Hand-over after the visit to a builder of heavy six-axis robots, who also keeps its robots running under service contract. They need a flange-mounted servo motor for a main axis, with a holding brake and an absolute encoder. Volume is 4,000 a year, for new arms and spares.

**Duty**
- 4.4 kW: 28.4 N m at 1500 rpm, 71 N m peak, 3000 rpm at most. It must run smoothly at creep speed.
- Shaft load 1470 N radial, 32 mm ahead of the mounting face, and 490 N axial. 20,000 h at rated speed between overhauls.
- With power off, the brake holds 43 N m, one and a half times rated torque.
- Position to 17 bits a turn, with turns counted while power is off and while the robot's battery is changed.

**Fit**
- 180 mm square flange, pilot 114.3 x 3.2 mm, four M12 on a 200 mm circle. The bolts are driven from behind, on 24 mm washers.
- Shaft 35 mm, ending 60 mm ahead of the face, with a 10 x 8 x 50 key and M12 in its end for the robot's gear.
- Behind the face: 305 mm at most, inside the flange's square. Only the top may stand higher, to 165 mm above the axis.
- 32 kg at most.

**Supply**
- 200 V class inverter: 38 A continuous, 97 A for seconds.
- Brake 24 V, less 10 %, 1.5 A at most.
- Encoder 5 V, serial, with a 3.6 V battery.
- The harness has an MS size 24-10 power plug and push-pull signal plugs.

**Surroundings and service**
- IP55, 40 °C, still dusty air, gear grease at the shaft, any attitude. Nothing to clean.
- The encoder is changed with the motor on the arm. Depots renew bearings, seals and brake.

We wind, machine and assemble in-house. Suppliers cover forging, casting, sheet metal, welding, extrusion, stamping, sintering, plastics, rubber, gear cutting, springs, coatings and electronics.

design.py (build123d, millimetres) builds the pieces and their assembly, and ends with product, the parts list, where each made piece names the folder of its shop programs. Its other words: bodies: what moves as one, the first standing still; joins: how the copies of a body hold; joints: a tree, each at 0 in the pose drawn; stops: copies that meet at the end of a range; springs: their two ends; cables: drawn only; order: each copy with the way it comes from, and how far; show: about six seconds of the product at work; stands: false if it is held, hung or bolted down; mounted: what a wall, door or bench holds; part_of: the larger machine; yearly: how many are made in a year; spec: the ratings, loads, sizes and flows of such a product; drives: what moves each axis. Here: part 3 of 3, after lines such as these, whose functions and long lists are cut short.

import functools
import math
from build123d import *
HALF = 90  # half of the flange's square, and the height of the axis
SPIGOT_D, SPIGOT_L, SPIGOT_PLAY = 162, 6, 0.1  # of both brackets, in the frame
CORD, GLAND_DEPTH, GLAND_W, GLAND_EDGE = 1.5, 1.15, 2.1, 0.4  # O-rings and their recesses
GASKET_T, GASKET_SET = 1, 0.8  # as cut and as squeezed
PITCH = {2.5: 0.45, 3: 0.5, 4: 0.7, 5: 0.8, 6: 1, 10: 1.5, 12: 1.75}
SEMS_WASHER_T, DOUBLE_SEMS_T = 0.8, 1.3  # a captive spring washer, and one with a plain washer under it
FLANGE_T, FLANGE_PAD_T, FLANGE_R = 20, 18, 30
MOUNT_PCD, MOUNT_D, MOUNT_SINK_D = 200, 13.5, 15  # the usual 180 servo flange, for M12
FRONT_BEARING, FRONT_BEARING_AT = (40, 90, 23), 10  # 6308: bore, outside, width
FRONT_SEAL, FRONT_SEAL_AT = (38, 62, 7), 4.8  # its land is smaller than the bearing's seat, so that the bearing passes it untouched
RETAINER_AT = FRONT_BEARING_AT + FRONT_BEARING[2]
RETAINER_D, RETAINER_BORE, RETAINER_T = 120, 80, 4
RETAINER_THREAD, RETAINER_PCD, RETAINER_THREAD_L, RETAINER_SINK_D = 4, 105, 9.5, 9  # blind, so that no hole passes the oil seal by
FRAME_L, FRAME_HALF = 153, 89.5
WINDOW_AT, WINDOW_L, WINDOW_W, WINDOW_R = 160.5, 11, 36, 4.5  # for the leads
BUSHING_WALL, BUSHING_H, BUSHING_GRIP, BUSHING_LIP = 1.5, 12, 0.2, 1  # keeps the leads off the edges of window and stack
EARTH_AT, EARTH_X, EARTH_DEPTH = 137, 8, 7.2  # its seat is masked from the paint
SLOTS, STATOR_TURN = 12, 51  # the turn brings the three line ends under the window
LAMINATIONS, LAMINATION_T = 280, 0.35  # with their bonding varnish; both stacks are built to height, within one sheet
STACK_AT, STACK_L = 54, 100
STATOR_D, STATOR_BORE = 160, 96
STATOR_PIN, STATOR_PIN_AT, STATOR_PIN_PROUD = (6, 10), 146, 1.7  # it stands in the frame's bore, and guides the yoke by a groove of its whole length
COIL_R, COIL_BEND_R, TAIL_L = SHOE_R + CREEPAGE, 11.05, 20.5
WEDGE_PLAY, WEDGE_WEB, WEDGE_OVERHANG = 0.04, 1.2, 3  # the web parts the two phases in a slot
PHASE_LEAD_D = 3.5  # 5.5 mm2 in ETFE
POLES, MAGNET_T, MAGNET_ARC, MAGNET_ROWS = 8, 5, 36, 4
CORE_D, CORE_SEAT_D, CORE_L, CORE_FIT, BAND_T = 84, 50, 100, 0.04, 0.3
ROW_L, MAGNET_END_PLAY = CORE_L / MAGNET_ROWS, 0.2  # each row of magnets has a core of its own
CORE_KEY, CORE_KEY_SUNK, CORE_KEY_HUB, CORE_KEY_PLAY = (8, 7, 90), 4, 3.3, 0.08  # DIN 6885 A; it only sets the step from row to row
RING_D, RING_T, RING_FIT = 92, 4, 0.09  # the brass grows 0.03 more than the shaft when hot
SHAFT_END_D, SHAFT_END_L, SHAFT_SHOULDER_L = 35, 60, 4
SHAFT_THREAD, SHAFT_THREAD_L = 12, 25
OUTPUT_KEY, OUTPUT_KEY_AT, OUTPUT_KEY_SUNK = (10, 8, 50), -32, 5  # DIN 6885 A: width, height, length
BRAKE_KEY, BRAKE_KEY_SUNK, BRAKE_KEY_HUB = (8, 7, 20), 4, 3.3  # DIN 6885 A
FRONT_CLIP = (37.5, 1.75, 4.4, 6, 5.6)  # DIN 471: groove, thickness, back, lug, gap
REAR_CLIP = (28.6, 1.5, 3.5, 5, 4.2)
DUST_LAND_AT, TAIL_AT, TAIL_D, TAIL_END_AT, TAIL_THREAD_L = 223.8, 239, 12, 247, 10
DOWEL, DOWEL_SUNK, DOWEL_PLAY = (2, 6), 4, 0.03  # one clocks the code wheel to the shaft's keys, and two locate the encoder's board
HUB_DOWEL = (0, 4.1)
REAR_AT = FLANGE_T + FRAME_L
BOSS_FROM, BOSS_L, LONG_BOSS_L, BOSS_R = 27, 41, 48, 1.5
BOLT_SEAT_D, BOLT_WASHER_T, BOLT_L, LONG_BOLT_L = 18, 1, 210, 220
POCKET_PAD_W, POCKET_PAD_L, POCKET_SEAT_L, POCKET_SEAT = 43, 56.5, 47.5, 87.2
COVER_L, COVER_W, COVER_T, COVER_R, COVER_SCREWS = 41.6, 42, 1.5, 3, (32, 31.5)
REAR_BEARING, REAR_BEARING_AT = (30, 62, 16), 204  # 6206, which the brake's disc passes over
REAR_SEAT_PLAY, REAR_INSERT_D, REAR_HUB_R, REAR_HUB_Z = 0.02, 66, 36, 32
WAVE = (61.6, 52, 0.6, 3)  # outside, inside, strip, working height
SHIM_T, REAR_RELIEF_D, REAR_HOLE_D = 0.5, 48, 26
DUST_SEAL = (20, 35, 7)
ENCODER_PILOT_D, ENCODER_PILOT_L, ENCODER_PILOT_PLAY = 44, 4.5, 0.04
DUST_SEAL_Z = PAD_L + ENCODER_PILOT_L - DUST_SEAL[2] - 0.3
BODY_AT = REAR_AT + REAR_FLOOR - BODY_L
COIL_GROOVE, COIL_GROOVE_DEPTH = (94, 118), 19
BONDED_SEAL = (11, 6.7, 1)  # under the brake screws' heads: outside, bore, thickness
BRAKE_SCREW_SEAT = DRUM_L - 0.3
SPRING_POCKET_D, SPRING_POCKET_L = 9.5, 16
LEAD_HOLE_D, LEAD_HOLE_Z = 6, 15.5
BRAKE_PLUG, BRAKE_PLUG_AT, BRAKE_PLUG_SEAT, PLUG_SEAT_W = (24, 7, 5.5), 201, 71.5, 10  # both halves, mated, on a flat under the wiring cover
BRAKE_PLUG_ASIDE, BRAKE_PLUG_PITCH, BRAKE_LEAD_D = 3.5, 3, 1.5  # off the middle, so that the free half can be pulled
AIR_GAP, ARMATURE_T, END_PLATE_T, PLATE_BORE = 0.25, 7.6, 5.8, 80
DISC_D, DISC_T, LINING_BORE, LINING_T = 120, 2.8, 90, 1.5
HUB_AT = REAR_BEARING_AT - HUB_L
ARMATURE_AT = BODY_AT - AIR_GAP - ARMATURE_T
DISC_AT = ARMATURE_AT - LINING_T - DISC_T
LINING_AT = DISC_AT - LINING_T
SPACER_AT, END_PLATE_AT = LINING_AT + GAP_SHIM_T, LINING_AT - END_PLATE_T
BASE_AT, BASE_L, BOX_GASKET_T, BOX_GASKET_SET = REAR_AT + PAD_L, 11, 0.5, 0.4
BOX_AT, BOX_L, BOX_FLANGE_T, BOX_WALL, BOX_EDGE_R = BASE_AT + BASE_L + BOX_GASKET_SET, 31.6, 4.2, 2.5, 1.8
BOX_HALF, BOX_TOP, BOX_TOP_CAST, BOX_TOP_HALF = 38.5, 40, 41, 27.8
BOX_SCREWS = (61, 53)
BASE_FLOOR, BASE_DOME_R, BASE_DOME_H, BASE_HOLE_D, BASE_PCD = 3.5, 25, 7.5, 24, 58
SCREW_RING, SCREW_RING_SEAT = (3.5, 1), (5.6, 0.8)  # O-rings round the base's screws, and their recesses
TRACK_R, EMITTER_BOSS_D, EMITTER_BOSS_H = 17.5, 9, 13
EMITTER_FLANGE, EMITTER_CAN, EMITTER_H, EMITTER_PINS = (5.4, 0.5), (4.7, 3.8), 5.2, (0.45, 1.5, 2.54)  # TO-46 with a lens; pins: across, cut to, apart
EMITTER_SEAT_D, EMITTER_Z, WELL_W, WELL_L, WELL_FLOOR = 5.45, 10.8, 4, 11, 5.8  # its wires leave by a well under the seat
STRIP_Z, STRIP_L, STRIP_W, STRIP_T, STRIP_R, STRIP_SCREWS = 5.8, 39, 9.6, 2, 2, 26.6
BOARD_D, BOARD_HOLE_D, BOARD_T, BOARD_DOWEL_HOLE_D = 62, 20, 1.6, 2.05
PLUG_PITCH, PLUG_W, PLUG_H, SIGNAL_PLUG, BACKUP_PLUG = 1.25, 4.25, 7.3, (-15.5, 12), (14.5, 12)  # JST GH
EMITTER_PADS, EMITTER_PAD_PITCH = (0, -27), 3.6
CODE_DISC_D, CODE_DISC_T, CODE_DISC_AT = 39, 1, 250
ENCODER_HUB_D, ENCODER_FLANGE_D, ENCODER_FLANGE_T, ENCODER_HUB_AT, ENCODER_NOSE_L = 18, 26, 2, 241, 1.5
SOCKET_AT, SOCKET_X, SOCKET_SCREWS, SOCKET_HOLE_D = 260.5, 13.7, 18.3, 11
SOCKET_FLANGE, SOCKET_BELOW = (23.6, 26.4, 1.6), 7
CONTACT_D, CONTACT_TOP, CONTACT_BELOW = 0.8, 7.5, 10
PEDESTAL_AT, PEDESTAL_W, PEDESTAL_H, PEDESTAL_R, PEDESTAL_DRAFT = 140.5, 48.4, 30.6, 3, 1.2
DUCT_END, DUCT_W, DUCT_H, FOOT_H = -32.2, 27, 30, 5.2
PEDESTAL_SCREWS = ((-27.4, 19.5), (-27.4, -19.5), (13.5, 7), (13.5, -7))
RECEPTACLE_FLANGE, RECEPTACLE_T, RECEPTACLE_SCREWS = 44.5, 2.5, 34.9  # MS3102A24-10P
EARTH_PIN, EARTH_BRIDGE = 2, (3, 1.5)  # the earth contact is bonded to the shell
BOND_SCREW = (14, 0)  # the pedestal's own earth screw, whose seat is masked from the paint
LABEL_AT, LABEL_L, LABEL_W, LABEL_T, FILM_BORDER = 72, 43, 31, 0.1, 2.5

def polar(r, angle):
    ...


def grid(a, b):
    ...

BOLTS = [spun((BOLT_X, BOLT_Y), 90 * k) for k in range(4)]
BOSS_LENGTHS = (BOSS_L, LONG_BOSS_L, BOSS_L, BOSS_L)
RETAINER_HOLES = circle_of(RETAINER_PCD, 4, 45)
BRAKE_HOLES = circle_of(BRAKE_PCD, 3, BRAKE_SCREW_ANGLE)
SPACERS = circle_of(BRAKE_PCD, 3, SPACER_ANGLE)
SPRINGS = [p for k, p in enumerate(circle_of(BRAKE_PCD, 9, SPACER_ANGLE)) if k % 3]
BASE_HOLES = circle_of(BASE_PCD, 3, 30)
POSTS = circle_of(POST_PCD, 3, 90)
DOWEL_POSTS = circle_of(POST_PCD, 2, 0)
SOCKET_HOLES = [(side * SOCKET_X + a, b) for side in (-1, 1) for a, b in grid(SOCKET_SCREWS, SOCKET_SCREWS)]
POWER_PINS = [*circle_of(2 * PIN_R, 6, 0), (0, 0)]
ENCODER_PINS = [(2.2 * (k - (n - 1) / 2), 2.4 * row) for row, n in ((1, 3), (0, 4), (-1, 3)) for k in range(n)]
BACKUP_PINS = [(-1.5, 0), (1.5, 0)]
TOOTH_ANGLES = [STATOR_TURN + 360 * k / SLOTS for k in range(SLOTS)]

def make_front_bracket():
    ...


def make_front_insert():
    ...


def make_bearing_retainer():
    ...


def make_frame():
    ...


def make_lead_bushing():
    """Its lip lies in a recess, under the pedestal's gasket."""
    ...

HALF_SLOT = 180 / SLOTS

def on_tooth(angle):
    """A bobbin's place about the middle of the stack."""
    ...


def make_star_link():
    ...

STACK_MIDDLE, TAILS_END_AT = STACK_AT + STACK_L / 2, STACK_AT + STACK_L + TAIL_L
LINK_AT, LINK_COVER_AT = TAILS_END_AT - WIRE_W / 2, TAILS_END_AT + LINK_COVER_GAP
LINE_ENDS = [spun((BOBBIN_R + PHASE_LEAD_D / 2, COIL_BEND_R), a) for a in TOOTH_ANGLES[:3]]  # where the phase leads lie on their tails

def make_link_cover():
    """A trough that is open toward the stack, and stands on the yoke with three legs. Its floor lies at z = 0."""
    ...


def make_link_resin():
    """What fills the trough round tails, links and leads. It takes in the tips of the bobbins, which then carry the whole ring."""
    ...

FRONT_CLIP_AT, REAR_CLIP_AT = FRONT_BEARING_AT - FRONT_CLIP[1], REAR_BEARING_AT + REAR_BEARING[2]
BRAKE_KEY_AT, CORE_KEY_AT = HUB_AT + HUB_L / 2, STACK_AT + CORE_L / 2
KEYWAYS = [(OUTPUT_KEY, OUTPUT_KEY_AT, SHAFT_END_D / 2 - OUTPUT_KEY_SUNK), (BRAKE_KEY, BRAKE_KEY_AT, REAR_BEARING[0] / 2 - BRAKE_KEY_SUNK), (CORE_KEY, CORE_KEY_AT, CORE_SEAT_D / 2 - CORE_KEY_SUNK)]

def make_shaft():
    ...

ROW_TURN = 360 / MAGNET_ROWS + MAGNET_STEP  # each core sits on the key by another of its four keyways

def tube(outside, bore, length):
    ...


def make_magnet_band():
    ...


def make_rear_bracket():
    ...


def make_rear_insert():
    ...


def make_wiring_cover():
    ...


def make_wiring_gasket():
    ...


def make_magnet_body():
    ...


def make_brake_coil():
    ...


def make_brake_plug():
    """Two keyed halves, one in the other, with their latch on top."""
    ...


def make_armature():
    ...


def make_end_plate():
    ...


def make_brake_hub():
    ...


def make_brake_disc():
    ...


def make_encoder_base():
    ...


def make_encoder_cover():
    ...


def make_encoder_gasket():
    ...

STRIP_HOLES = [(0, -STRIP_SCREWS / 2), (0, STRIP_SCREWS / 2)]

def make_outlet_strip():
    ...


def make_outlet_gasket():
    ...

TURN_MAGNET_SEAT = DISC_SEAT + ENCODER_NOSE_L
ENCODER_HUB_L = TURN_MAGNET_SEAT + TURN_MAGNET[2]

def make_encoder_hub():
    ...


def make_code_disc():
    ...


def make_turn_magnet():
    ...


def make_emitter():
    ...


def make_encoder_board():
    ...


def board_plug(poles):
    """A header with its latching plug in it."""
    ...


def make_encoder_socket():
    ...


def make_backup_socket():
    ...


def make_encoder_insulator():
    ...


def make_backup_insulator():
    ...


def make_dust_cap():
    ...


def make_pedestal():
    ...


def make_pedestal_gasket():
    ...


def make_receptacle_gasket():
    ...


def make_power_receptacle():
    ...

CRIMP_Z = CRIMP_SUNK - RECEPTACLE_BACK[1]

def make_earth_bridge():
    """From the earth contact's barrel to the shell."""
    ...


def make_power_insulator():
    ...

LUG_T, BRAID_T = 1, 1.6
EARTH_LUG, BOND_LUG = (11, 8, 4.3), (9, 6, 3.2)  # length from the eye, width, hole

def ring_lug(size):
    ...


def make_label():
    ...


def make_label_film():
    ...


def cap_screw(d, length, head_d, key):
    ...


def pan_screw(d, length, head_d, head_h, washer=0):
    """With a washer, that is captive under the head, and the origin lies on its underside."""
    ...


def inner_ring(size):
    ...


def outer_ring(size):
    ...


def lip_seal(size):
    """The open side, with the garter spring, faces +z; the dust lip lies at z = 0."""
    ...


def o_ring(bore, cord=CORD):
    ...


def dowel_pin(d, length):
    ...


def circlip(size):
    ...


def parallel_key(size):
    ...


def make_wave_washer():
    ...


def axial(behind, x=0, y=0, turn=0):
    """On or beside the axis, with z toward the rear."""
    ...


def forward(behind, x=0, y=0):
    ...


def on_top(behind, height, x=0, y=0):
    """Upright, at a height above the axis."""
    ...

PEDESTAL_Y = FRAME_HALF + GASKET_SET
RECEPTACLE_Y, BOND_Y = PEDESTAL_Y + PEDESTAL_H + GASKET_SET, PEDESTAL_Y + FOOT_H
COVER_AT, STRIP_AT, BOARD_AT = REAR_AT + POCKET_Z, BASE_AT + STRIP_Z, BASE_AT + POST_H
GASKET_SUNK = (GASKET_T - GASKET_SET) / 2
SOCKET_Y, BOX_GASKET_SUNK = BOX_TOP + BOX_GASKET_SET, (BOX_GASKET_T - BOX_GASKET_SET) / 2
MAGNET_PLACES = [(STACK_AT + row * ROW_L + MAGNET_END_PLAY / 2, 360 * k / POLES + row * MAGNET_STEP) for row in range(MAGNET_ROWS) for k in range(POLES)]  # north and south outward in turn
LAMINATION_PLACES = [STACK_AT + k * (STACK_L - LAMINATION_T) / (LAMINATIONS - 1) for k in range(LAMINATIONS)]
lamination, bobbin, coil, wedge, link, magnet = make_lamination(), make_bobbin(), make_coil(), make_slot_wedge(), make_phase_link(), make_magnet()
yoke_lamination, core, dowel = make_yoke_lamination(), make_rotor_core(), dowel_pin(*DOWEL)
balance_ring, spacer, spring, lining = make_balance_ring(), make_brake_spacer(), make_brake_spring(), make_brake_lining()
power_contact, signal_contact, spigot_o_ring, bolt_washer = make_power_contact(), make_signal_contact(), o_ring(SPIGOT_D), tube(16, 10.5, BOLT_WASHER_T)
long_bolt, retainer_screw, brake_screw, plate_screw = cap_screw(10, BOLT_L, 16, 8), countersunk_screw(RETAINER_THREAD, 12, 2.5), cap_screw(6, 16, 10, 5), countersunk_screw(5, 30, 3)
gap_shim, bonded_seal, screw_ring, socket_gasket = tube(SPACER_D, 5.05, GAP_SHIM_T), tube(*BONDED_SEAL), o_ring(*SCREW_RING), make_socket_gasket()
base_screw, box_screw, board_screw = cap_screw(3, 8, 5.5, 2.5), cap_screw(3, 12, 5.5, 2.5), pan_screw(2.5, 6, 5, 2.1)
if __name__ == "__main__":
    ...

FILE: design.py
    short_screw, middle_screw, long_screw = (pan_screw(3, length, 5.6, 2.2, washer) for length, washer in ((8, SEMS_WASHER_T), (10, DOUBLE_SEMS_T), (12, SEMS_WASHER_T)))
    assembly = Compound(children=[
        axial(FLANGE_T) * make_frame(),  # Frame-1
        axial(0) * make_front_bracket(),  # Front bracket-1
        axial(REAR_AT) * make_rear_bracket(),  # Rear bracket-1
        axial(FRONT_BEARING_AT) * make_front_insert(),  # Front insert-1
        axial(REAR_AT + REAR_HUB_Z) * make_rear_insert(),  # Rear insert-1
        *[axial(at) * spigot_o_ring for at in (FLANGE_T + GLAND_W / 2, REAR_AT - GLAND_W / 2)],  # Spigot O-ring
        *[axial(REAR_AT + length, *place) * bolt_washer for place, length in zip(BOLTS, BOSS_LENGTHS)],  # Bolt washer
        *[axial(REAR_AT + BOSS_L + BOLT_WASHER_T, *BOLTS[k]) * long_bolt for k in (0, 2, 3)],  # Long bolt
        axial(REAR_AT + LONG_BOSS_L + BOLT_WASHER_T, *BOLTS[1]) * cap_screw(10, LONG_BOLT_L, 16, 8),  # Top bolt-1
        on_top(LABEL_AT, FRAME_HALF) * make_label(),  # Label-1
        on_top(LABEL_AT, FRAME_HALF + LABEL_T) * make_label_film(),  # Label film-1
        *[axial(at, turn=STATOR_TURN) * lamination for at in LAMINATION_PLACES],  # Lamination
        *[axial(at, turn=STATOR_TURN) * yoke_lamination for at in LAMINATION_PLACES],  # Yoke lamination
        on_top(STATOR_PIN_AT, STATOR_D / 2 - STATOR_PIN_PROUD) * dowel_pin(*STATOR_PIN),  # Stator pin-1
        *[axial(STACK_MIDDLE) * on_tooth(a) * bobbin for a in TOOTH_ANGLES],  # Bobbin
        *[axial(STACK_MIDDLE, turn=a) * Pos(COIL_R, 0) * Rot(0, 90, 0) * coil for a in TOOTH_ANGLES],  # Coil
        *[axial(STACK_AT - WEDGE_OVERHANG, turn=a + HALF_SLOT) * wedge for a in TOOTH_ANGLES],  # Slot wedge
        *[axial(LINK_AT, turn=a) * link for a in TOOTH_ANGLES[3:]],  # Phase link
        axial(LINK_AT, turn=TOOTH_ANGLES[3]) * make_star_link(),  # Star link-1
        axial(LINK_COVER_AT) * make_link_cover(),  # Link cover-1
        axial(LINK_COVER_AT) * make_link_resin(),  # Link resin-1
        axial(0) * make_shaft(),  # Shaft-1
        on_top(CORE_KEY_AT, KEYWAYS[2][2]) * parallel_key(CORE_KEY),  # Core key-1
        *[axial(STACK_AT + row * ROW_L, turn=row * ROW_TURN) * core for row in range(MAGNET_ROWS)],  # Rotor core
        *[axial(at) * balance_ring for at in (STACK_AT - RING_T, STACK_AT + CORE_L)],  # Balance ring
        *[axial(at, turn=a) * magnet for at, a in MAGNET_PLACES],  # Magnet
        axial(STACK_AT) * make_magnet_band(),  # Magnet band-1
        on_top(OUTPUT_KEY_AT, KEYWAYS[0][2]) * parallel_key(OUTPUT_KEY),  # Output key-1
        axial(FRONT_BEARING_AT) * inner_ring(FRONT_BEARING),  # Front inner ring-1
        axial(FRONT_BEARING_AT) * outer_ring(FRONT_BEARING),  # Front outer ring-1
        axial(FRONT_CLIP_AT) * circlip(FRONT_CLIP),  # Front circlip-1
        axial(RETAINER_AT) * make_bearing_retainer(),  # Bearing retainer-1
        *[axial(RETAINER_AT + RETAINER_T - 0.02, *place) * retainer_screw for place in RETAINER_HOLES],  # Retainer screw
        forward(FRONT_SEAL_AT) * lip_seal(FRONT_SEAL),  # Oil seal-1
        axial(REAR_BEARING_AT) * inner_ring(REAR_BEARING),  # Rear inner ring-1
        axial(REAR_BEARING_AT) * outer_ring(REAR_BEARING),  # Rear outer ring-1
        axial(REAR_CLIP_AT) * circlip(REAR_CLIP),  # Rear circlip-1
        axial(REAR_CLIP_AT) * make_wave_washer(),  # Wave washer-1
        axial(REAR_CLIP_AT + WAVE[3]) * tube(WAVE[0], WAVE[1], SHIM_T),  # Shim-1
        forward(REAR_AT + DUST_SEAL_Z + DUST_SEAL[2]) * lip_seal(DUST_SEAL),  # Dust seal-1
        on_top(BRAKE_KEY_AT, KEYWAYS[1][2]) * parallel_key(BRAKE_KEY),  # Brake key-1
        axial(HUB_AT, turn=90) * make_brake_hub(),  # Brake hub-1
        axial(DISC_AT, turn=90) * make_brake_disc(),  # Brake disc-1
        *[axial(at) * lining for at in (LINING_AT, DISC_AT + DISC_T)],  # Brake lining
        axial(BODY_AT) * make_magnet_body(),  # Magnet body-1
        axial(BODY_AT + 1) * make_brake_coil(),  # Brake coil-1
        on_top(BRAKE_PLUG_AT, BRAKE_PLUG_SEAT, 0, BRAKE_PLUG_ASIDE) * Rot(0, 0, 90) * make_brake_plug(),  # Brake plug-1
        axial(ARMATURE_AT) * make_armature(),  # Armature-1
        *[axial(BODY_AT - AIR_GAP, *place) * spring for place in SPRINGS],  # Brake spring
        *[axial(SPACER_AT, *place) * spacer for place in SPACERS],  # Brake spacer
        *[axial(LINING_AT, *place) * gap_shim for place in SPACERS],  # Gap shim
        axial(END_PLATE_AT) * make_end_plate(),  # End plate-1
        *[forward(END_PLATE_AT + 0.02, *place) * plate_screw for place in SPACERS],  # End plate screw
        *[axial(REAR_AT + BRAKE_SCREW_SEAT, *place) * bonded_seal for place in BRAKE_HOLES],  # Bonded seal
        *[axial(REAR_AT + BRAKE_SCREW_SEAT + BONDED_SEAL[2], *place) * brake_screw for place in BRAKE_HOLES],  # Brake screw
        on_top(COVER_AT, POCKET_SEAT - GASKET_SUNK) * make_wiring_gasket(),  # Wiring gasket-1
        on_top(COVER_AT, POCKET_SEAT + GASKET_SET) * make_wiring_cover(),  # Wiring cover-1
        *[on_top(COVER_AT, POCKET_SEAT + GASKET_SET + COVER_T, *place) * short_screw for place in grid(*COVER_SCREWS)],  # Cover screw

        on_top(WINDOW_AT, FRAME_HALF - BUSHING_H) * make_lead_bushing(),  # Lead bushing-1
        on_top(PEDESTAL_AT, FRAME_HALF - GASKET_SUNK) * make_pedestal_gasket(),  # Pedestal gasket-1
        on_top(PEDESTAL_AT, PEDESTAL_Y) * make_pedestal(),  # Pedestal-1
        *[on_top(PEDESTAL_AT, PEDESTAL_Y + FOOT_H, *place) * long_screw for place in PEDESTAL_SCREWS],  # Pedestal screw
        on_top(EARTH_AT, FRAME_HALF, 0, -EARTH_X) * Rot(0, 0, 90) * ring_lug(EARTH_LUG),  # Earth lug-1
        on_top(EARTH_AT, FRAME_HALF + LUG_T, 0, -EARTH_X) * pan_screw(4, 8, 8, 3, 1),  # Earth screw-1
        on_top(PEDESTAL_AT, BOND_Y, *BOND_SCREW) * Rot(0, 0, 180) * ring_lug(BOND_LUG),  # Bond lug-1
        on_top(PEDESTAL_AT, BOND_Y + LUG_T, *BOND_SCREW) * pan_screw(3, 6, 5.6, 2.2, SEMS_WASHER_T),  # Bond screw-1
        on_top(PEDESTAL_AT, RECEPTACLE_Y - GASKET_SET - GASKET_SUNK) * make_receptacle_gasket(),  # Receptacle gasket-1
        on_top(PEDESTAL_AT, RECEPTACLE_Y) * make_power_receptacle(),  # Power receptacle-1
        on_top(PEDESTAL_AT, RECEPTACLE_Y) * make_power_insulator(),  # Power insulator-1
        *[on_top(PEDESTAL_AT, RECEPTACLE_Y, *place) * power_contact for place in POWER_PINS],  # Power contact
        on_top(PEDESTAL_AT, RECEPTACLE_Y) * make_earth_bridge(),  # Earth bridge-1
        *[on_top(PEDESTAL_AT, RECEPTACLE_Y + RECEPTACLE_T, *place) * middle_screw for place in grid(RECEPTACLE_SCREWS, RECEPTACLE_SCREWS)],  # Receptacle screw
        axial(BASE_AT + GLAND_W / 2) * o_ring(ENCODER_PILOT_D),  # Encoder O-ring-1
        *[axial(BASE_AT + SCREW_RING_SEAT[1] / 2, *place) * screw_ring for place in BASE_HOLES],  # Screw O-ring
        axial(BASE_AT) * make_encoder_base(),  # Encoder base-1
        *[axial(BASE_AT + BASE_FLOOR, *place) * base_screw for place in BASE_HOLES],  # Base screw
        axial(BASE_AT + EMITTER_Z, 0, -TRACK_R) * make_emitter(),  # Emitter-1
        axial(ENCODER_HUB_AT) * make_encoder_hub(),  # Encoder hub-1
        axial(CODE_DISC_AT) * make_code_disc(),  # Code disc-1
        axial(ENCODER_HUB_AT + TURN_MAGNET_SEAT) * make_turn_magnet(),  # Turn magnet-1
        axial(ENCODER_HUB_AT + ENCODER_HUB_L) * cap_screw(4, 16, 7, 3),  # Hub screw-1
        axial(TAIL_END_AT - DOWEL_SUNK, *HUB_DOWEL) * dowel,  # Hub dowel-1
        *[axial(BOARD_AT - DOWEL_SUNK, *place) * dowel for place in DOWEL_POSTS],  # Board dowel
        axial(BOARD_AT) * make_encoder_board(),  # Encoder board-1
        axial(BOARD_AT + BOARD_T, *SIGNAL_PLUG) * board_plug(6),  # Signal plug-1
        axial(BOARD_AT + BOARD_T, *BACKUP_PLUG) * board_plug(2),  # Backup plug-1
        *[axial(BOARD_AT + BOARD_T, *place) * board_screw for place in POSTS],  # Board screw
        axial(BASE_AT + BASE_L - BOX_GASKET_SUNK) * make_encoder_gasket(),  # Encoder gasket-1
        axial(BOX_AT) * make_encoder_cover(),  # Encoder cover-1
        *[axial(BOX_AT + BOX_FLANGE_T, *place) * box_screw for place in grid(*BOX_SCREWS)],  # Encoder screw
        on_top(STRIP_AT, BOX_TOP - GASKET_SUNK) * make_outlet_gasket(),  # Outlet gasket-1
        on_top(STRIP_AT, BOX_TOP + GASKET_SET) * make_outlet_strip(),  # Outlet strip-1
        *[on_top(STRIP_AT, BOX_TOP + GASKET_SET + STRIP_T, *place) * short_screw for place in STRIP_HOLES],  # Strip screw
        *[on_top(SOCKET_AT, BOX_TOP - BOX_GASKET_SUNK, 0, y) * socket_gasket for y in (SOCKET_X, -SOCKET_X)],  # Socket gasket
        on_top(SOCKET_AT, SOCKET_Y, 0, SOCKET_X) * make_encoder_socket(),  # Encoder socket-1
        on_top(SOCKET_AT, SOCKET_Y, 0, -SOCKET_X) * make_backup_socket(),  # Backup socket-1
        on_top(SOCKET_AT, SOCKET_Y, 0, SOCKET_X) * make_encoder_insulator(),  # Encoder insulator-1
        on_top(SOCKET_AT, SOCKET_Y, 0, -SOCKET_X) * make_backup_insulator(),  # Backup insulator-1
        *[on_top(SOCKET_AT, SOCKET_Y, x, y + SOCKET_X) * signal_contact for x, y in ENCODER_PINS],  # Encoder contact
        *[on_top(SOCKET_AT, SOCKET_Y, x, y - SOCKET_X) * signal_contact for x, y in BACKUP_PINS],  # Backup contact
        *[on_top(SOCKET_AT, SOCKET_Y + SOCKET_FLANGE[2], x, y) * short_screw for y, x in SOCKET_HOLES],  # Socket screw
        on_top(SOCKET_AT, SOCKET_Y + SOCKET_FLANGE[2], 0, -SOCKET_X) * make_dust_cap(),  # Dust cap-1
    ])


# ================================================================ product
def copies(name, count, first=1):
    return [f"{name}-{k}" for k in range(first, count + 1)]


def made(name, material, finish, **more):
    return {name: {"folder": name.lower().replace(" ", "_"), "material": material, "finish": finish, **more}}


def bought(name, what, material, finish, grams, **more):
    return {name: {"bought": what, "material": material, "finish": finish, "grams": grams, **more}}


def standard(name, what, finish):
    return {name: {"bought": what, "finish": finish}}


def sems(name, d, length, finish, washer=SEMS_WASHER_T):
    thread = {"male": True, "d": d, "pitch": PITCH[d], "from": [0, 0, 0], "to": [0, 0, washer - length]}
    washers = "spring and plain washers" if washer == DOUBLE_SEMS_T else "spring washer"
    return bought(name, f"pan head screw M{d} x {length} with captive {washers}, JIS B 1188", "steel", finish, round(d * d * (length + 8) / 165, 1), threads=[thread])


def spot(x, y, behind):
    return [-behind, -x, HALF + y]


def way(x, y, behind):
    return [-behind, -x, y]


def lead(d, colour, *points):
    return {"d": d, "finish": f"{colour} plastic", "through": [["housing", spot(*place), way(*heading)] for place, heading in points]}


def put(names, side=None, travel=20, **more):
    return {"put": [names] if isinstance(names, str) else names, **({"from": side, "travel": travel} if side else {}), **more}


FRONT, REAR, UP = [1, 0, 0], [-1, 0, 0], [0, 0, 1]
BLACK = "#141517 paint"
POWER_UNIT = "box receptacle to MS3102, size 24-10P, seven crimp pins of size 8 that snap in from the rear, earth pin bonded to the shell, 46 A, 500 V"
ENCODER_UNIT = "sealed push-pull flange receptacle, keyed, with a groove for the plug's latches, 10 pins, 3 A, holes 18.3 apart"
BACKUP_UNIT = "sealed push-pull flange receptacle, keyed, with a groove for the plug's latches, 2 pins, 3 A, holes 18.3 apart"
CRIMP_Y = RECEPTACLE_Y + CRIMP_Z
# Each lead to the receptacle ends in a crimp contact, and has its slack in the pedestal: the receptacle lifts by 20 while they are snapped in, and
# the phase leads settle into a swirl as it is twisted home. Their ways are places (x, y, behind the pedestal's middle) with headings
PHASE_WAYS = [
    [((27.6, 69.7, 17.4), (-0.91, 0.42, -0.01)), ((15.5, 74.8, 19), (-0.91, 0.39, 0.11)), ((8.5, 85, 20), (-0.03, 1, -0.01)),
     ((10.4, 96.1, 10.9), (0.37, 0.19, -0.91)), ((10.5, 97.1, -4), (-0.49, 0.15, -0.86)), ((-2.1, 102.6, -9.5), (-0.84, 0.45, 0.31))],
    [((0, 84.4, 17.9), (0, 1, 0.04)), ((6.5, 97, 16.7), (0.67, 0.64, -0.38)), ((15, 99.6, 4.3), (0.17, -0.19, -0.97)), ((7.8, 102.5, -8.9), (-0.82, 0.5, -0.29))],
    [((-27.3, 69.4, 17.7), (0.87, 0.5, -0.04)), ((-15.5, 74.8, 19), (0.89, 0.44, 0.1)), ((-8.4, 85, 20), (0.05, 1, 0.07)),
     ((-9.7, 98.2, 13.6), (-0.44, 0.53, -0.73)), ((-9.9, 99.9, 0.2), (0.49, -0.24, -0.84)), ((0.4, 100.9, -6.1), (0.91, 0.41, -0.06))],
]
BRAKE_WAYS = [
    [((4, 81, 22.8), (0, 1, 0)), ((5, 103.5, 25), (-0.4, 0.85, 0.3)), ((0.5, 111, 20), (-0.2, 0, -1)), ((4, 106, 10), (0.7, 0, -0.7))],
    [((-4, 81, 22.8), (0, 1, 0)), ((-2, 105, 24.5), (-0.8, 0.5, 0.25)), ((-9, 107.5, 20), (-0.3, -0.15, -0.95)), ((-4.3, 105, 11.3), (0.85, 0.25, -0.45))],
]
EARTH_WAY = [((-16.2, 92.4, 5.7), (0.05, 0.25, 1)), ((-13.6, 100.3, 11.4), (0, 1, 0))]
BOND_WAY = [((-8.3, 96.7, 7.3), (-1, -0.1, -0.1)), ((-14.5, 92.7, -1), (0.3, -0.4, -0.85))]


def in_pedestal(points):
    return [((x, y, PEDESTAL_AT + behind), heading) for (x, y, behind), heading in points]


def crimp(k):
    return (-POWER_PINS[k][1], CRIMP_Y, PEDESTAL_AT - POWER_PINS[k][0]), (0, 1, 0)


def phase_lead(k, colour, pin):
    """Out of the resin, over the end winding and through the window, by the shortest way."""
    return lead(PHASE_LEAD_D, colour, ((*LINE_ENDS[k], LINK_AT), (0, 0, -1)), ((*LINE_ENDS[k], LINK_AT - 3), (0, 0, -1)), *in_pedestal(PHASE_WAYS[k]), crimp(pin))


def plug_end(end, side):
    """Where a wire meets the brake's plug, from either end, heading along x."""
    return (end * BRAKE_PLUG[0] / 2 - BRAKE_PLUG_ASIDE, BRAKE_PLUG_SEAT + BRAKE_PLUG[2] / 2, BRAKE_PLUG_AT + side * BRAKE_PLUG_PITCH / 2), (1, 0, 0)


def brake_coil_lead(side):
    """Out of the magnet body, and round its rim into the plug."""
    z, end = BODY_AT + LEAD_HOLE_Z + 0.8 * side, plug_end(-1, -side)
    (x, _, plug_z), _ = end
    return lead(BRAKE_LEAD_D, "yellow", ((0, COIL_GROOVE[1] / 2 - 0.1, z), (0, 1, 0)), ((0, 69.5, z), (0, 1, 0)), ((-5.8, 75.3, z), (-1, 0, 0)), ((x, 74.4, z), (-1, -0.1, 0)),
                ((x - (z - plug_z) / 2, 73.8, (z + plug_z) / 2), (0, 0, -1)), end)


def brake_lead(k, pin):
    """From the plug over the brake and the link cover, through the window, and in a spare loop in the pedestal's duct."""
    side = 1 - 2 * k
    return lead(BRAKE_LEAD_D, "yellow", plug_end(1, side), ((15.5 + side, 73.8, 194), (0, 0, -1)), ((16 * side, 76, 178), (0, 0, -1)), ((15.6 * side, 75.9, 169.2), (-0.17 * side, 0.06, -1)),
                ((9.9 * side, 75.3, 164.7), (-side, -0.07, -0.09)), *in_pedestal(BRAKE_WAYS[k]), crimp(pin))


def earth_braids():
    """One from the frame's lug to the earth contact, and one from the pedestal's lug to the frame's."""
    x, y = EARTH_X - EARTH_LUG[0], FRAME_HALF + 1.2
    bond = (0, BOND_Y + 1.2, PEDESTAL_AT - BOND_SCREW[0] + BOND_LUG[0]), (0, 0, 1)
    return [lead(BRAID_T, "green", ((x, y, EARTH_AT + 1.5), (-1, 0, 0)), *in_pedestal(EARTH_WAY), crimp(EARTH_PIN)),
            lead(BRAID_T, "green", bond, *in_pedestal(BOND_WAY), ((x, y, EARTH_AT - 1.5), (1, 0, 0)))]


SIGNAL_WIRES = list(zip([ENCODER_PINS[k] for k in (0, 1, 2, 7, 8, 9)], ("red", "black", "blue", "white", "orange", "grey")))
BACKUP_WIRES = list(zip(BACKUP_PINS, ("orange", "grey")))


def signal_leads(socket_x, plug, wires):
    """From a socket's contacts into the plug, with a loop along the cover's back that lets it be lifted off and unplugged."""
    plug_top, leads, bend = BOARD_AT + BOARD_T + PLUG_H, [], 3
    for k, ((along, across), colour) in enumerate(wires):
        x, near, far = plug[0] + PLUG_PITCH * (k - (len(wires) - 1) / 2), plug_top + bend, plug_top + 3 * bend
        pin_end = (socket_x - across, SOCKET_Y - CONTACT_BELOW, SOCKET_AT - along)
        leads.append(lead(0.9, colour, (pin_end, (0, -1, 0)), ((x, plug[1] + 1, far), (0, -1, 0)), ((x, -plug[1], far), (0, -1, 0)), ((x, -plug[1] - bend, near + bend), (0, 0, -1)),
                          ((x, -plug[1], near), (0, 1, 0)), ((x, plug[1] - bend, near), (0, 1, 0)), ((x, plug[1], plug_top), (0, 0, -1))))
    return leads


def emitter_lead(side, colour):
    """From a pin down the well, along it, and up to the board."""
    x, low = side * EMITTER_PINS[2] / 2, BASE_AT + WELL_FLOOR + 0.5
    return lead(0.8, colour, ((x, -TRACK_R, BASE_AT + EMITTER_Z - EMITTER_PINS[1]), (0, 0, -1)), ((x, -TRACK_R - 3, low), (0, -1, 0)), ((x, -TRACK_R - 8, low + 5.2), (0, -0.2, 1)),
                ((side * EMITTER_PAD_PITCH / 2, EMITTER_PADS[1], BOARD_AT), (0, 0, 1)))


product = {
    "name": "Robot axis servo motor, 4.4 kW, with brake and absolute encoder",
    "yearly": 4000,
    "part_of": "six-axis industrial robot",
    "stands": False,
    "mounted": ["Front bracket-1"],
    "pieces": {
        **made("Frame", "aluminium 6063-T6", BLACK),
        **made("Front bracket", "aluminium A356", BLACK),
        **made("Rear bracket", "aluminium A380", BLACK),
        **made("Pedestal", "aluminium A380", BLACK),
        **made("Encoder base", "aluminium A380", BLACK),
        **made("Encoder cover", "aluminium A380", BLACK),
        **made("Wiring cover", "steel DC01", BLACK),
        **made("Outlet strip", "steel DC01", BLACK),
        **made("Wiring gasket", "rubber NBR", "black rubber"),
        **made("Outlet gasket", "rubber NBR", "black rubber"),
        **made("Pedestal gasket", "rubber NBR", "black rubber"),
        **made("Receptacle gasket", "rubber NBR", "black rubber"),
        **made("Encoder gasket", "rubber NBR", "black rubber"),
        **made("Socket gasket", "rubber NBR", "black rubber"),
        **made("Dust cap", "rubber NBR", "black rubber"),
        **made("Label", "PET", "#dcdce0 plastic"),
        **made("Label film", "PET", "clear"),
        **made("Lamination", "electrical steel M270-35A", "steel"),
        **made("Yoke lamination", "electrical steel M270-35A", "steel"),
        **made("Link cover", "PPS-GF40", "#c9b48a plastic"),
        **made("Bobbin", "PPS-GF40", "#c9b48a plastic"),
        **made("Coil", "copper", "copper"),
        **made("Phase link", "copper", "copper"),
        **made("Star link", "copper", "copper"),
        **made("Slot wedge", "phenolic laminate", "#4a3b2c plastic"),
        **made("Shaft", "alloy steel 42CrMo4", "bright steel"),
        **made("Rotor core", "sintered steel", "steel"),
        **made("Balance ring", "brass C360", "brass"),
        **made("Bearing retainer", "mild steel S235", "zinc steel"),
        **made("Magnet body", "mild steel S235", "zinc steel"),
        **made("Armature", "mild steel S235", "steel"),
        **made("End plate", "mild steel S235", "steel"),
        **made("Brake spacer", "free-cutting steel 11SMnPb30", "zinc steel"),
        **made("Brake spring", "spring steel", "spring steel"),
        **made("Brake disc", "steel C45", "steel"),
        **made("Brake hub", "steel C45", "blackened steel"),
        **made("Encoder hub", "aluminium 6061-T6", "aluminium"),
        **made("Encoder board", "FR4", "green plastic"),
        **made("Front insert", "steel C45", "bright steel"),
        **made("Rear insert", "steel C45", "bright steel"),
        **made("Lead bushing", "rubber NBR", "black rubber"),
        **bought("Magnet", "neodymium arc magnet N38UH, R42 x R47 x 36 deg x 24.8, 180 C, unmagnetised", "neodymium", "nickel", 26),
        **bought("Magnet band", "aramid cord in epoxy, wound 0.3 thick", "aramid", "#d8b83c plastic", 12),
        **bought("Link resin", "filled epoxy potting resin, class H, poured", "epoxy", "#2b2622 plastic", 100),
        **bought("Front inner ring", "deep groove ball bearing 6308-2RS C3, 40 x 90 x 23", "bearing steel", "bright steel", 200),
        **bought("Front outer ring", "deep groove ball bearing 6308-2RS C3, 40 x 90 x 23", "bearing steel", "bright steel", 440),
        **bought("Rear inner ring", "deep groove ball bearing 6206-2RS C3, 30 x 62 x 16", "bearing steel", "bright steel", 62),
        **bought("Rear outer ring", "deep groove ball bearing 6206-2RS C3, 30 x 62 x 16", "bearing steel", "bright steel", 138),
        **bought("Front circlip", "shaft circlip DIN 471 40 x 1.75, groove 37.5 x 1.85", "spring steel", "blackened spring steel", 6),
        **bought("Rear circlip", "shaft circlip DIN 471 30 x 1.5, groove 28.6 x 1.6", "spring steel", "blackened spring steel", 3.3),
        **bought("Wave washer", "wave spring washer for bearing 6206, 61.6 x 52 x 0.6, free height 6, 130 N", "spring steel", "bright steel", 4),
        **bought("Shim", "bearing shim ring 52 x 61.6 x 0.5", "spring steel", "bright steel", 3.4),
        **bought("Oil seal", "rotary shaft seal 38 x 62 x 7, type AS, FKM", "rubber FKM", "#4a3226 rubber", 27),
        **bought("Dust seal", "rotary shaft seal 20 x 35 x 7, type AS, FKM", "rubber FKM", "#4a3226 rubber", 9),
        **bought("Output key", "parallel key DIN6885 A 10 x 8 x 50, steel C45", "steel C45", "bright steel", 30),
        **bought("Brake key", "parallel key DIN6885 A 8 x 7 x 20, steel C45", "steel C45", "bright steel", 8),
        **bought("Core key", "parallel key DIN6885 A 8 x 7 x 90, steel C45", "steel C45", "bright steel", 38),
        **bought("Brake coil", "potted brake coil 24 V 30 W, 650 turns of 0.5 enamelled wire, 94 x 118 x 18", "copper", "copper", 420),
        **bought("Brake plug", "keyed, latching wire-to-wire connector Micro-Fit 3.0, 2 poles, 5 A, 105 C: both halves", "PA6", "black plastic", 1.5),
        **bought("Brake lining", "moulded friction lining 120 x 90 x 1.5, ground on both faces within 0.01, friction 0.4", "friction material", "#5a5348 plastic", 15),
        **bought("Code disc", "chrome-on-glass code disc 39 x 18 x 1, three nonius tracks of about 1024 lines", "glass", "clear", 2.4),
        **bought("Turn magnet", "ferrite ring magnet 17 x 9 x 3, magnetised across its diameter", "ferrite", "dark grey plastic", 2.4),
        **bought("Emitter", "collimated infrared LED 850 nm, 1.5 V 20 mA, TO-46 can with lens, 125 C", "steel", "gold", 0.4),
        **bought("Power receptacle", POWER_UNIT, "aluminium", BLACK, 40),
        **bought("Power insulator", POWER_UNIT, "PBT-GF30", "black plastic", 15),
        **bought("Power contact", POWER_UNIT, "brass", "silver", 3.2),
        **bought("Earth bridge", POWER_UNIT, "brass", "silver", 0.1),
        **bought("Encoder socket", ENCODER_UNIT, "zinc", BLACK, 8),
        **bought("Encoder insulator", ENCODER_UNIT, "PBT-GF30", "black plastic", 0.7),
        **bought("Encoder contact", ENCODER_UNIT, "brass", "gold", 0.07),
        **bought("Backup socket", BACKUP_UNIT, "zinc", BLACK, 7),
        **bought("Backup insulator", BACKUP_UNIT, "PBT-GF30", "black plastic", 0.8),
        **bought("Backup contact", BACKUP_UNIT, "brass", "gold", 0.07),
        **bought("Signal plug", "keyed connector JST GH, 6 poles, 1 A, 105 C: header and plug", "PA6", "#f0ead8 plastic", 0.4),
        **bought("Backup plug", "keyed connector JST GH, 2 poles, 1 A, 105 C: header and plug", "PA6", "#f0ead8 plastic", 0.2),
        **bought("Earth lug", "flat ring terminal for braid of 6 mm2, M4", "copper, tinned", "tin", 1.6),
        **bought("Bond lug", "flat ring terminal for braid of 6 mm2, M3", "copper, tinned", "tin", 1),
        **bought("Bolt washer", "serrated safety washer S10, 10.5 x 16 x 1", "spring steel", "blackened steel", 0.9),
        **bought("Gap shim", "shim ring DIN 988 5 x 10 x 0.3, from a set of 0.1 to 0.5", "spring steel", "bright steel", 0.14),
        **bought("Bonded seal", "bonded seal M6, 6.7 x 11 x 1, nitrile", "steel", BLACK, 0.4),
        **standard("Stator pin", "ISO2338 {}x{}".format(*STATOR_PIN), "bright steel"),
        **standard("Hub dowel", "ISO2338 {}x{}".format(*DOWEL), "bright steel"),
        **standard("Board dowel", "ISO2338 {}x{}".format(*DOWEL), "bright steel"),
        **standard("Screw O-ring", "ORING {}x{}".format(*SCREW_RING), "black rubber"),
        **standard("Spigot O-ring", f"ORING {SPIGOT_D}x{CORD}", "black rubber"),
        **standard("Encoder O-ring", f"ORING {ENCODER_PILOT_D}x{CORD}", "black rubber"),
        **standard("Long bolt", f"ISO4762 M10x{BOLT_L}", BLACK),
        **standard("Top bolt", f"ISO4762 M10x{LONG_BOLT_L}", BLACK),
        **standard("Retainer screw", f"ISO10642 M{RETAINER_THREAD}x12", "blackened steel"),
        **standard("Brake screw", "ISO4762 M6x16", BLACK),
        **standard("End plate screw", "ISO10642 M5x30", "blackened steel"),
        **standard("Base screw", "ISO4762 M3x8", "blackened steel"),
        **standard("Encoder screw", "ISO4762 M3x12", BLACK),
        **standard("Hub screw", "ISO4762 M4x16", "blackened steel"),
        **standard("Board screw", "ISO7045 M2.5x6", "zinc steel"),
        **sems("Cover screw", 3, 8, BLACK),
        **sems("Strip screw", 3, 8, BLACK),
        **sems("Socket screw", 3, 8, BLACK),
        **sems("Pedestal screw", 3, 12, BLACK),
        **sems("Receptacle screw", 3, 10, BLACK, DOUBLE_SEMS_T),
        **sems("Earth screw", 4, 8, "zinc steel", 1),
        **sems("Bond screw", 3, 6, "zinc steel"),
    },
    "bodies": {
        "housing": ["Frame-1"],
        "rotor": ["Shaft-1", "Core key-1", *copies("Rotor core", MAGNET_ROWS), *copies("Balance ring", 2), *copies("Magnet", len(MAGNET_PLACES)), "Magnet band-1", "Output key-1", "Front inner ring-1", "Front circlip-1", "Rear inner ring-1", "Rear circlip-1",
                  "Brake key-1", "Brake hub-1", "Brake disc-1", *copies("Brake lining", 2), "Encoder hub-1", "Code disc-1", "Turn magnet-1", "Hub screw-1", "Hub dowel-1"],  # the lined disc also floats 0.1 along its spline when the brake opens
        "armature": ["Armature-1"],
    },
    "joins": [
        *[[name, "Frame-1", "press"] for name in copies("Yoke lamination", LAMINATIONS)],  # baked into one block, on which the hot frame is shrunk
        *[[f"Lamination-{k}", f"Lamination-{k + 1}", "glue"] for k in range(1, LAMINATIONS)],  # bonding varnish
        ["Stator pin-1", "Frame-1", "press"],
        ["Lamination-1", "Yoke lamination-1", "glue"],
        *[[name, "Lamination-1", "glue"] for name in copies("Bobbin", SLOTS)],
        *[[f"Coil-{k}", f"Bobbin-{k}", "glue"] for k in range(1, SLOTS + 1)],
        *[[f"Slot wedge-{k}", f"Coil-{k % SLOTS + 1}", "glue"] for k in range(1, SLOTS + 1)],
        *[[f"Phase link-{k + 1}", f"Coil-{(k + step) % SLOTS + 1}", "solder"] for k in range(SLOTS - 3) for step in (3, 6)],  # tin-silver solder, where the enamel is stripped
        *[["Star link-1", name, "solder"] for name in copies("Coil", 6, 4)],
        *[["Link resin-1", name, "glue"] for name in ("Link cover-1", "Star link-1", *copies("Phase link", SLOTS - 3), *copies("Bobbin", SLOTS))],
        *[[name, "Shaft-1", "press"] for name in (*copies("Rotor core", MAGNET_ROWS), *copies("Balance ring", 2), "Front inner ring-1", "Rear inner ring-1", "Output key-1", "Brake key-1", "Core key-1", "Hub dowel-1")],
        *[[f"Magnet-{k + 1}", f"Rotor core-{k // POLES + 1}", "glue"] for k in range(len(MAGNET_PLACES))],  # they are magnetised once the band is on
        ["Magnet band-1", "Magnet-1", "glue"],
        ["Front circlip-1", "Shaft-1", "snap"],
        ["Rear circlip-1", "Shaft-1", "snap"],
        *[[f"{end} insert-1", f"{end} bracket-1", "press"] for end in ("Front", "Rear")],
        ["Oil seal-1", "Front bracket-1", "press"],
        ["Dust seal-1", "Rear bracket-1", "press"],
        ["Brake coil-1", "Magnet body-1", "glue"],
        ["Brake plug-1", "Magnet body-1", "glue"],  # the coil's half, with silicone
        *[[name, "Brake disc-1", "glue"] for name in copies("Brake lining", 2)],  # with film adhesive, between the ground platens of a hot press: flat and parallel within 0.04
        ["Code disc-1", "Encoder hub-1", "glue"],
        ["Turn magnet-1", "Encoder hub-1", "glue"],  # like the disc with its mark toward the dowel; the last degrees are measured and stored on the board
        *[[name, "Encoder base-1", "press"] for name in copies("Board dowel", 2)],
        ["Emitter-1", "Encoder base-1", "glue"],
        ["Hub screw-1", "Shaft-1", "glue"],  # thread-locking compound, as on all screws without a lock washer
        *[[name, "Encoder board-1", "solder"] for name in ("Signal plug-1", "Backup plug-1")],  # only the header is soldered, and its plug latches in it
        *[[f"{unit} insulator-1", f"{unit} {shell}-1", "press"] for unit, shell in (("Power", "receptacle"), ("Encoder", "socket"), ("Backup", "socket"))],  # as sold, like their contacts
        *[[name, f"{unit} insulator-1", "press"] for unit, pins in (("Power", POWER_PINS), ("Encoder", ENCODER_PINS), ("Backup", BACKUP_PINS)) for name in copies(f"{unit} contact", len(pins))],
        ["Earth bridge-1", "Power insulator-1", "glue"],
        ["Lead bushing-1", "Frame-1", "press"],
        ["Dust cap-1", "Backup socket-1", "press"],
        ["Label-1", "Frame-1", "glue"],
        ["Label film-1", "Label-1", "glue"],
    ],
    "joints": [
        {"name": "shaft", "type": "hinge", "on": "housing", "moves": "rotor", "at": spot(0, 0, 0), "axis": FRONT},
        # Springs close it with 1150 N. Hot and at 21.6 V the coil has 530 ampere turns, which open it from a gap of up to 0.47: the linings of a holding brake don't wear so far.
        {"name": "brake", "type": "slide", "on": "housing", "moves": "armature", "at": spot(0, 0, ARMATURE_AT), "axis": REAR, "range": [0, AIR_GAP]},
    ],
    "stops": [
        {"joint": "brake", "at": 0, "between": ["Armature-1", "Brake lining-2"]},
        {"joint": "brake", "at": AIR_GAP, "between": ["Armature-1", "Magnet body-1"]},
    ],
    "springs": [{"copy": f"Brake spring-{k + 1}", "from": ["housing", spot(*place, BODY_AT + SPRING_POCKET_L)], "to": ["armature", spot(*place, BODY_AT - AIR_GAP)]} for k, place in enumerate(SPRINGS)],
    "drives": [
        # 48 turns a phase and 2.1 mWb a tooth, with the magnets at 120 C, give 28.4 N m at 36.5 A and 71 N m at 95 A; 150 V at 3000 rpm. The magnets lose 9 W at the rated point.
        {"joint": "shaft", "by": ["Coil-1", "Magnet-1"], "rated": 28.4, "peak": 71, "speed": 18000, "brake": True},
    ],
    # Supplies, all from the robot's cabinet, which holds their fuses and the overload trip, and whose stop circuit cuts the inverter and the brake relay:
    #   200 V three-phase, 38 A (97 A for seconds): inverter, power receptacle, three leads of 5.5 mm2, coils, links, star point
    #   earth: power receptacle, whose shell is bonded to that contact; a sleeved flat braid of 6 mm2 to the lug on the frame, and another on to the pedestal's lug
    #   24 V, 1.3 A: brake relay, power receptacle, two leads of 0.5 mm2, brake plug, brake coil; the springs close the brake when it drops
    #   5 V, 0.15 A, the RS-485 pair and the 3.6 V battery: encoder socket, six wires, board; two wires from the board to the emitter
    #   3.6 V while the battery is changed or the harness is off: back-up socket, two wires, board
    "cables": [
        phase_lead(0, "red", 1),
        phase_lead(1, "white", 0),
        phase_lead(2, "blue", 5),
        *earth_braids(),
        brake_lead(0, 4),
        brake_lead(1, 3),
        brake_coil_lead(1),
        brake_coil_lead(-1),
        *signal_leads(-SOCKET_X, SIGNAL_PLUG, SIGNAL_WIRES),
        *signal_leads(SOCKET_X, BACKUP_PLUG, BACKUP_WIRES),
        emitter_lead(1, "red"),
        emitter_lead(-1, "black"),
    ],
    "order": [
        *[{"group": f"pole {k + 1}", "steps": [put(f"Bobbin-{k + 1}"), put(f"Coil-{k + 1}", way(*polar(-1, a), 0), 24)]} for k, a in enumerate(TOOTH_ANGLES)],
        {"group": "yoke", "steps": [put("Yoke lamination-1"), *[put(name, REAR, 2) for name in copies("Yoke lamination", LAMINATIONS, 2)]]},
        {"group": "stator", "steps": [
            put("Lamination-1"),
            *[put(name, REAR, 2) for name in copies("Lamination", LAMINATIONS, 2)],
            *[put(f"@pole {k + 1}", way(*polar(1, a), 0), 24) for k, a in enumerate(TOOTH_ANGLES)],
            put("@yoke", FRONT, 120),
            *[put(name, REAR, 10) for name in (*copies("Phase link", SLOTS - 3), "Star link-1")],
            put(copies("Slot wedge", SLOTS), FRONT, 125),
            put("Link cover-1", REAR, 25),
            put("Link resin-1", in_place="poured"),
        ]},
        {"group": "front end", "steps": [put("Front bracket-1"), put("Front insert-1", REAR, 30)]},
        {"group": "rotor", "steps": [
            put("Shaft-1"),
            put("Balance ring-1", REAR, 200),
            put("Core key-1", UP, 8),
            *[put(name, REAR, 200) for name in copies("Rotor core", MAGNET_ROWS)],
            *[put(f"Magnet-{k + 1}", way(*polar(1, a + MAGNET_ARC / 2), 0), 15) for k, (_, a) in enumerate(MAGNET_PLACES)],
            put("Magnet band-1", in_place="wound"),
            put("Balance ring-2", REAR, 100),
            put("Hub dowel-1", REAR, 8),
            put("Bearing retainer-1", FRONT, 100),
            put(["Front inner ring-1", "Front outer ring-1"], FRONT, 100),
            put("Front circlip-1", FRONT, 75),
            put("@front end", FRONT, 100),
            put(copies("Retainer screw", 4), REAR, 130),
            put("Spigot O-ring-1", REAR, 230),
        ]},
        {"group": "disc", "steps": [put("Brake disc-1"), put("Brake lining-1", FRONT, 5), put("Brake lining-2", REAR, 5)]},
        {"group": "brake", "steps": [
            put("Magnet body-1"),
            put("Brake coil-1", FRONT),
            put(copies("Brake spring", 6), FRONT),
            put(copies("Brake spacer", 3), FRONT),
            put("Armature-1", FRONT),
            put("@disc", FRONT),
            put(copies("Gap shim", 3), FRONT),
            put("End plate-1", FRONT),
            put(copies("End plate screw", 3), FRONT, 35),
        ]},
        {"group": "rear end", "steps": [
            put("Rear bracket-1"),
            put("Rear insert-1", FRONT, 60),
            put("@brake", FRONT, 60),
            put(copies("Bonded seal", 3), REAR),
            put(copies("Brake screw", 3), REAR, 25),
            put("Brake plug-1", UP),
            put("Shim-1", FRONT, 60),
            put("Wave washer-1", FRONT, 60),
            put("Spigot O-ring-2", FRONT, 10),
        ]},
        {"group": "base", "steps": [put("Encoder base-1"), put(copies("Screw O-ring", 3), FRONT, 5), put("Emitter-1", REAR), put(copies("Board dowel", 2), REAR, 8)]},
        {"group": "code wheel", "steps": [put("Encoder hub-1"), put("Code disc-1", REAR, 5), put("Turn magnet-1", REAR, 5)]},
        {"group": "board", "steps": [put("Encoder board-1"), put(["Signal plug-1", "Backup plug-1"], REAR, 5)]},
        put("Frame-1"),
        put("Stator pin-1", UP),
        put("@stator", REAR, 140),
        put("Lead bushing-1", UP),
        put("@rotor", FRONT, 235),
        put("Brake key-1", UP, 8),
        put("Brake hub-1", REAR, 75),
        put(["Rear inner ring-1", "Rear outer ring-1"], REAR, 50),
        put("Rear circlip-1", REAR, 30),
        put("@rear end", REAR, 85),  # with 24 V on the brake, so that its disc floats: the bearing enters first, then the spline, then the spigot; it comes off the same way
        put(copies("Bolt washer", 4), REAR),
        put([*copies("Long bolt", 3), "Top bolt-1"], REAR, 230),
        put("Dust seal-1", REAR),
        put("Oil seal-1", FRONT, 70),
        put("Earth lug-1", UP),
        put("Earth screw-1", UP),
        put("Pedestal gasket-1", UP),
        put("Pedestal-1", UP),
        put(copies("Pedestal screw", 4), UP, 40),
        put("Bond lug-1", UP, 40),
        put("Bond screw-1", UP, 40),
        put("Receptacle gasket-1", UP),
        put(["Power receptacle-1", "Power insulator-1", "Earth bridge-1", *copies("Power contact", len(POWER_PINS))], UP),
        put(copies("Receptacle screw", 4), UP, 35),
        put("Wiring gasket-1", UP),
        put("Wiring cover-1", UP),
        put(copies("Cover screw", 4), UP),
        put("Encoder O-ring-1", REAR),
        put("@base", REAR),
        put(copies("Base screw", 3), REAR, 25),
        put("@code wheel", REAR),
        put("Hub screw-1", REAR),
        put("@board", REAR),
        put(copies("Board screw", 3), REAR),
        put("Encoder gasket-1", REAR),
        put("Encoder cover-1", REAR),
        put(copies("Encoder screw", 4), REAR, 45),
        put(copies("Socket gasket", 2), UP),
        put(["Encoder socket-1", "Encoder insulator-1", *copies("Encoder contact", len(ENCODER_PINS))], UP),
        put(["Backup socket-1", "Backup insulator-1", *copies("Backup contact", len(BACKUP_PINS))], UP),
        put(copies("Socket screw", 8), UP),
        put("Dust cap-1", UP),
        put("Outlet gasket-1", UP),
        put("Outlet strip-1", UP),
        put(copies("Strip screw", 2), UP),
        put("Label-1", UP),
        put("Label film-1", UP),
        put("Output key-1", UP),
    ],
    "show": [
        {"move": {"brake": AIR_GAP}, "seconds": 0.4},
        {"move": {"shaft": 900}, "seconds": 2.4},
        {"move": {"shaft": 180}, "seconds": 1.8},
        {"move": {"shaft": 360}, "seconds": 1},
        {"move": {"brake": 0}, "seconds": 0.4},
    ],
    "spec": {
        "grams": 28500,
        "volts": 200,
        "watts": 4400,
        "ip": 55,
        "mates": [["Front bracket-1", f"PCD {MOUNT_PCD}"], ["Shaft-1", f"M{SHAFT_THREAD}"]],
        "loads": [
            {"on": "Shaft-1", "newtons": 1470, "way": [0, 0, -1], "at": spot(0, 0, OUTPUT_KEY_AT)},
            {"on": "Shaft-1", "newtons": 490, "way": REAR, "at": spot(0, 0, -SHAFT_END_L)},
            {"joint": "shaft", "newton_metres": 71},
        ],
    },
}
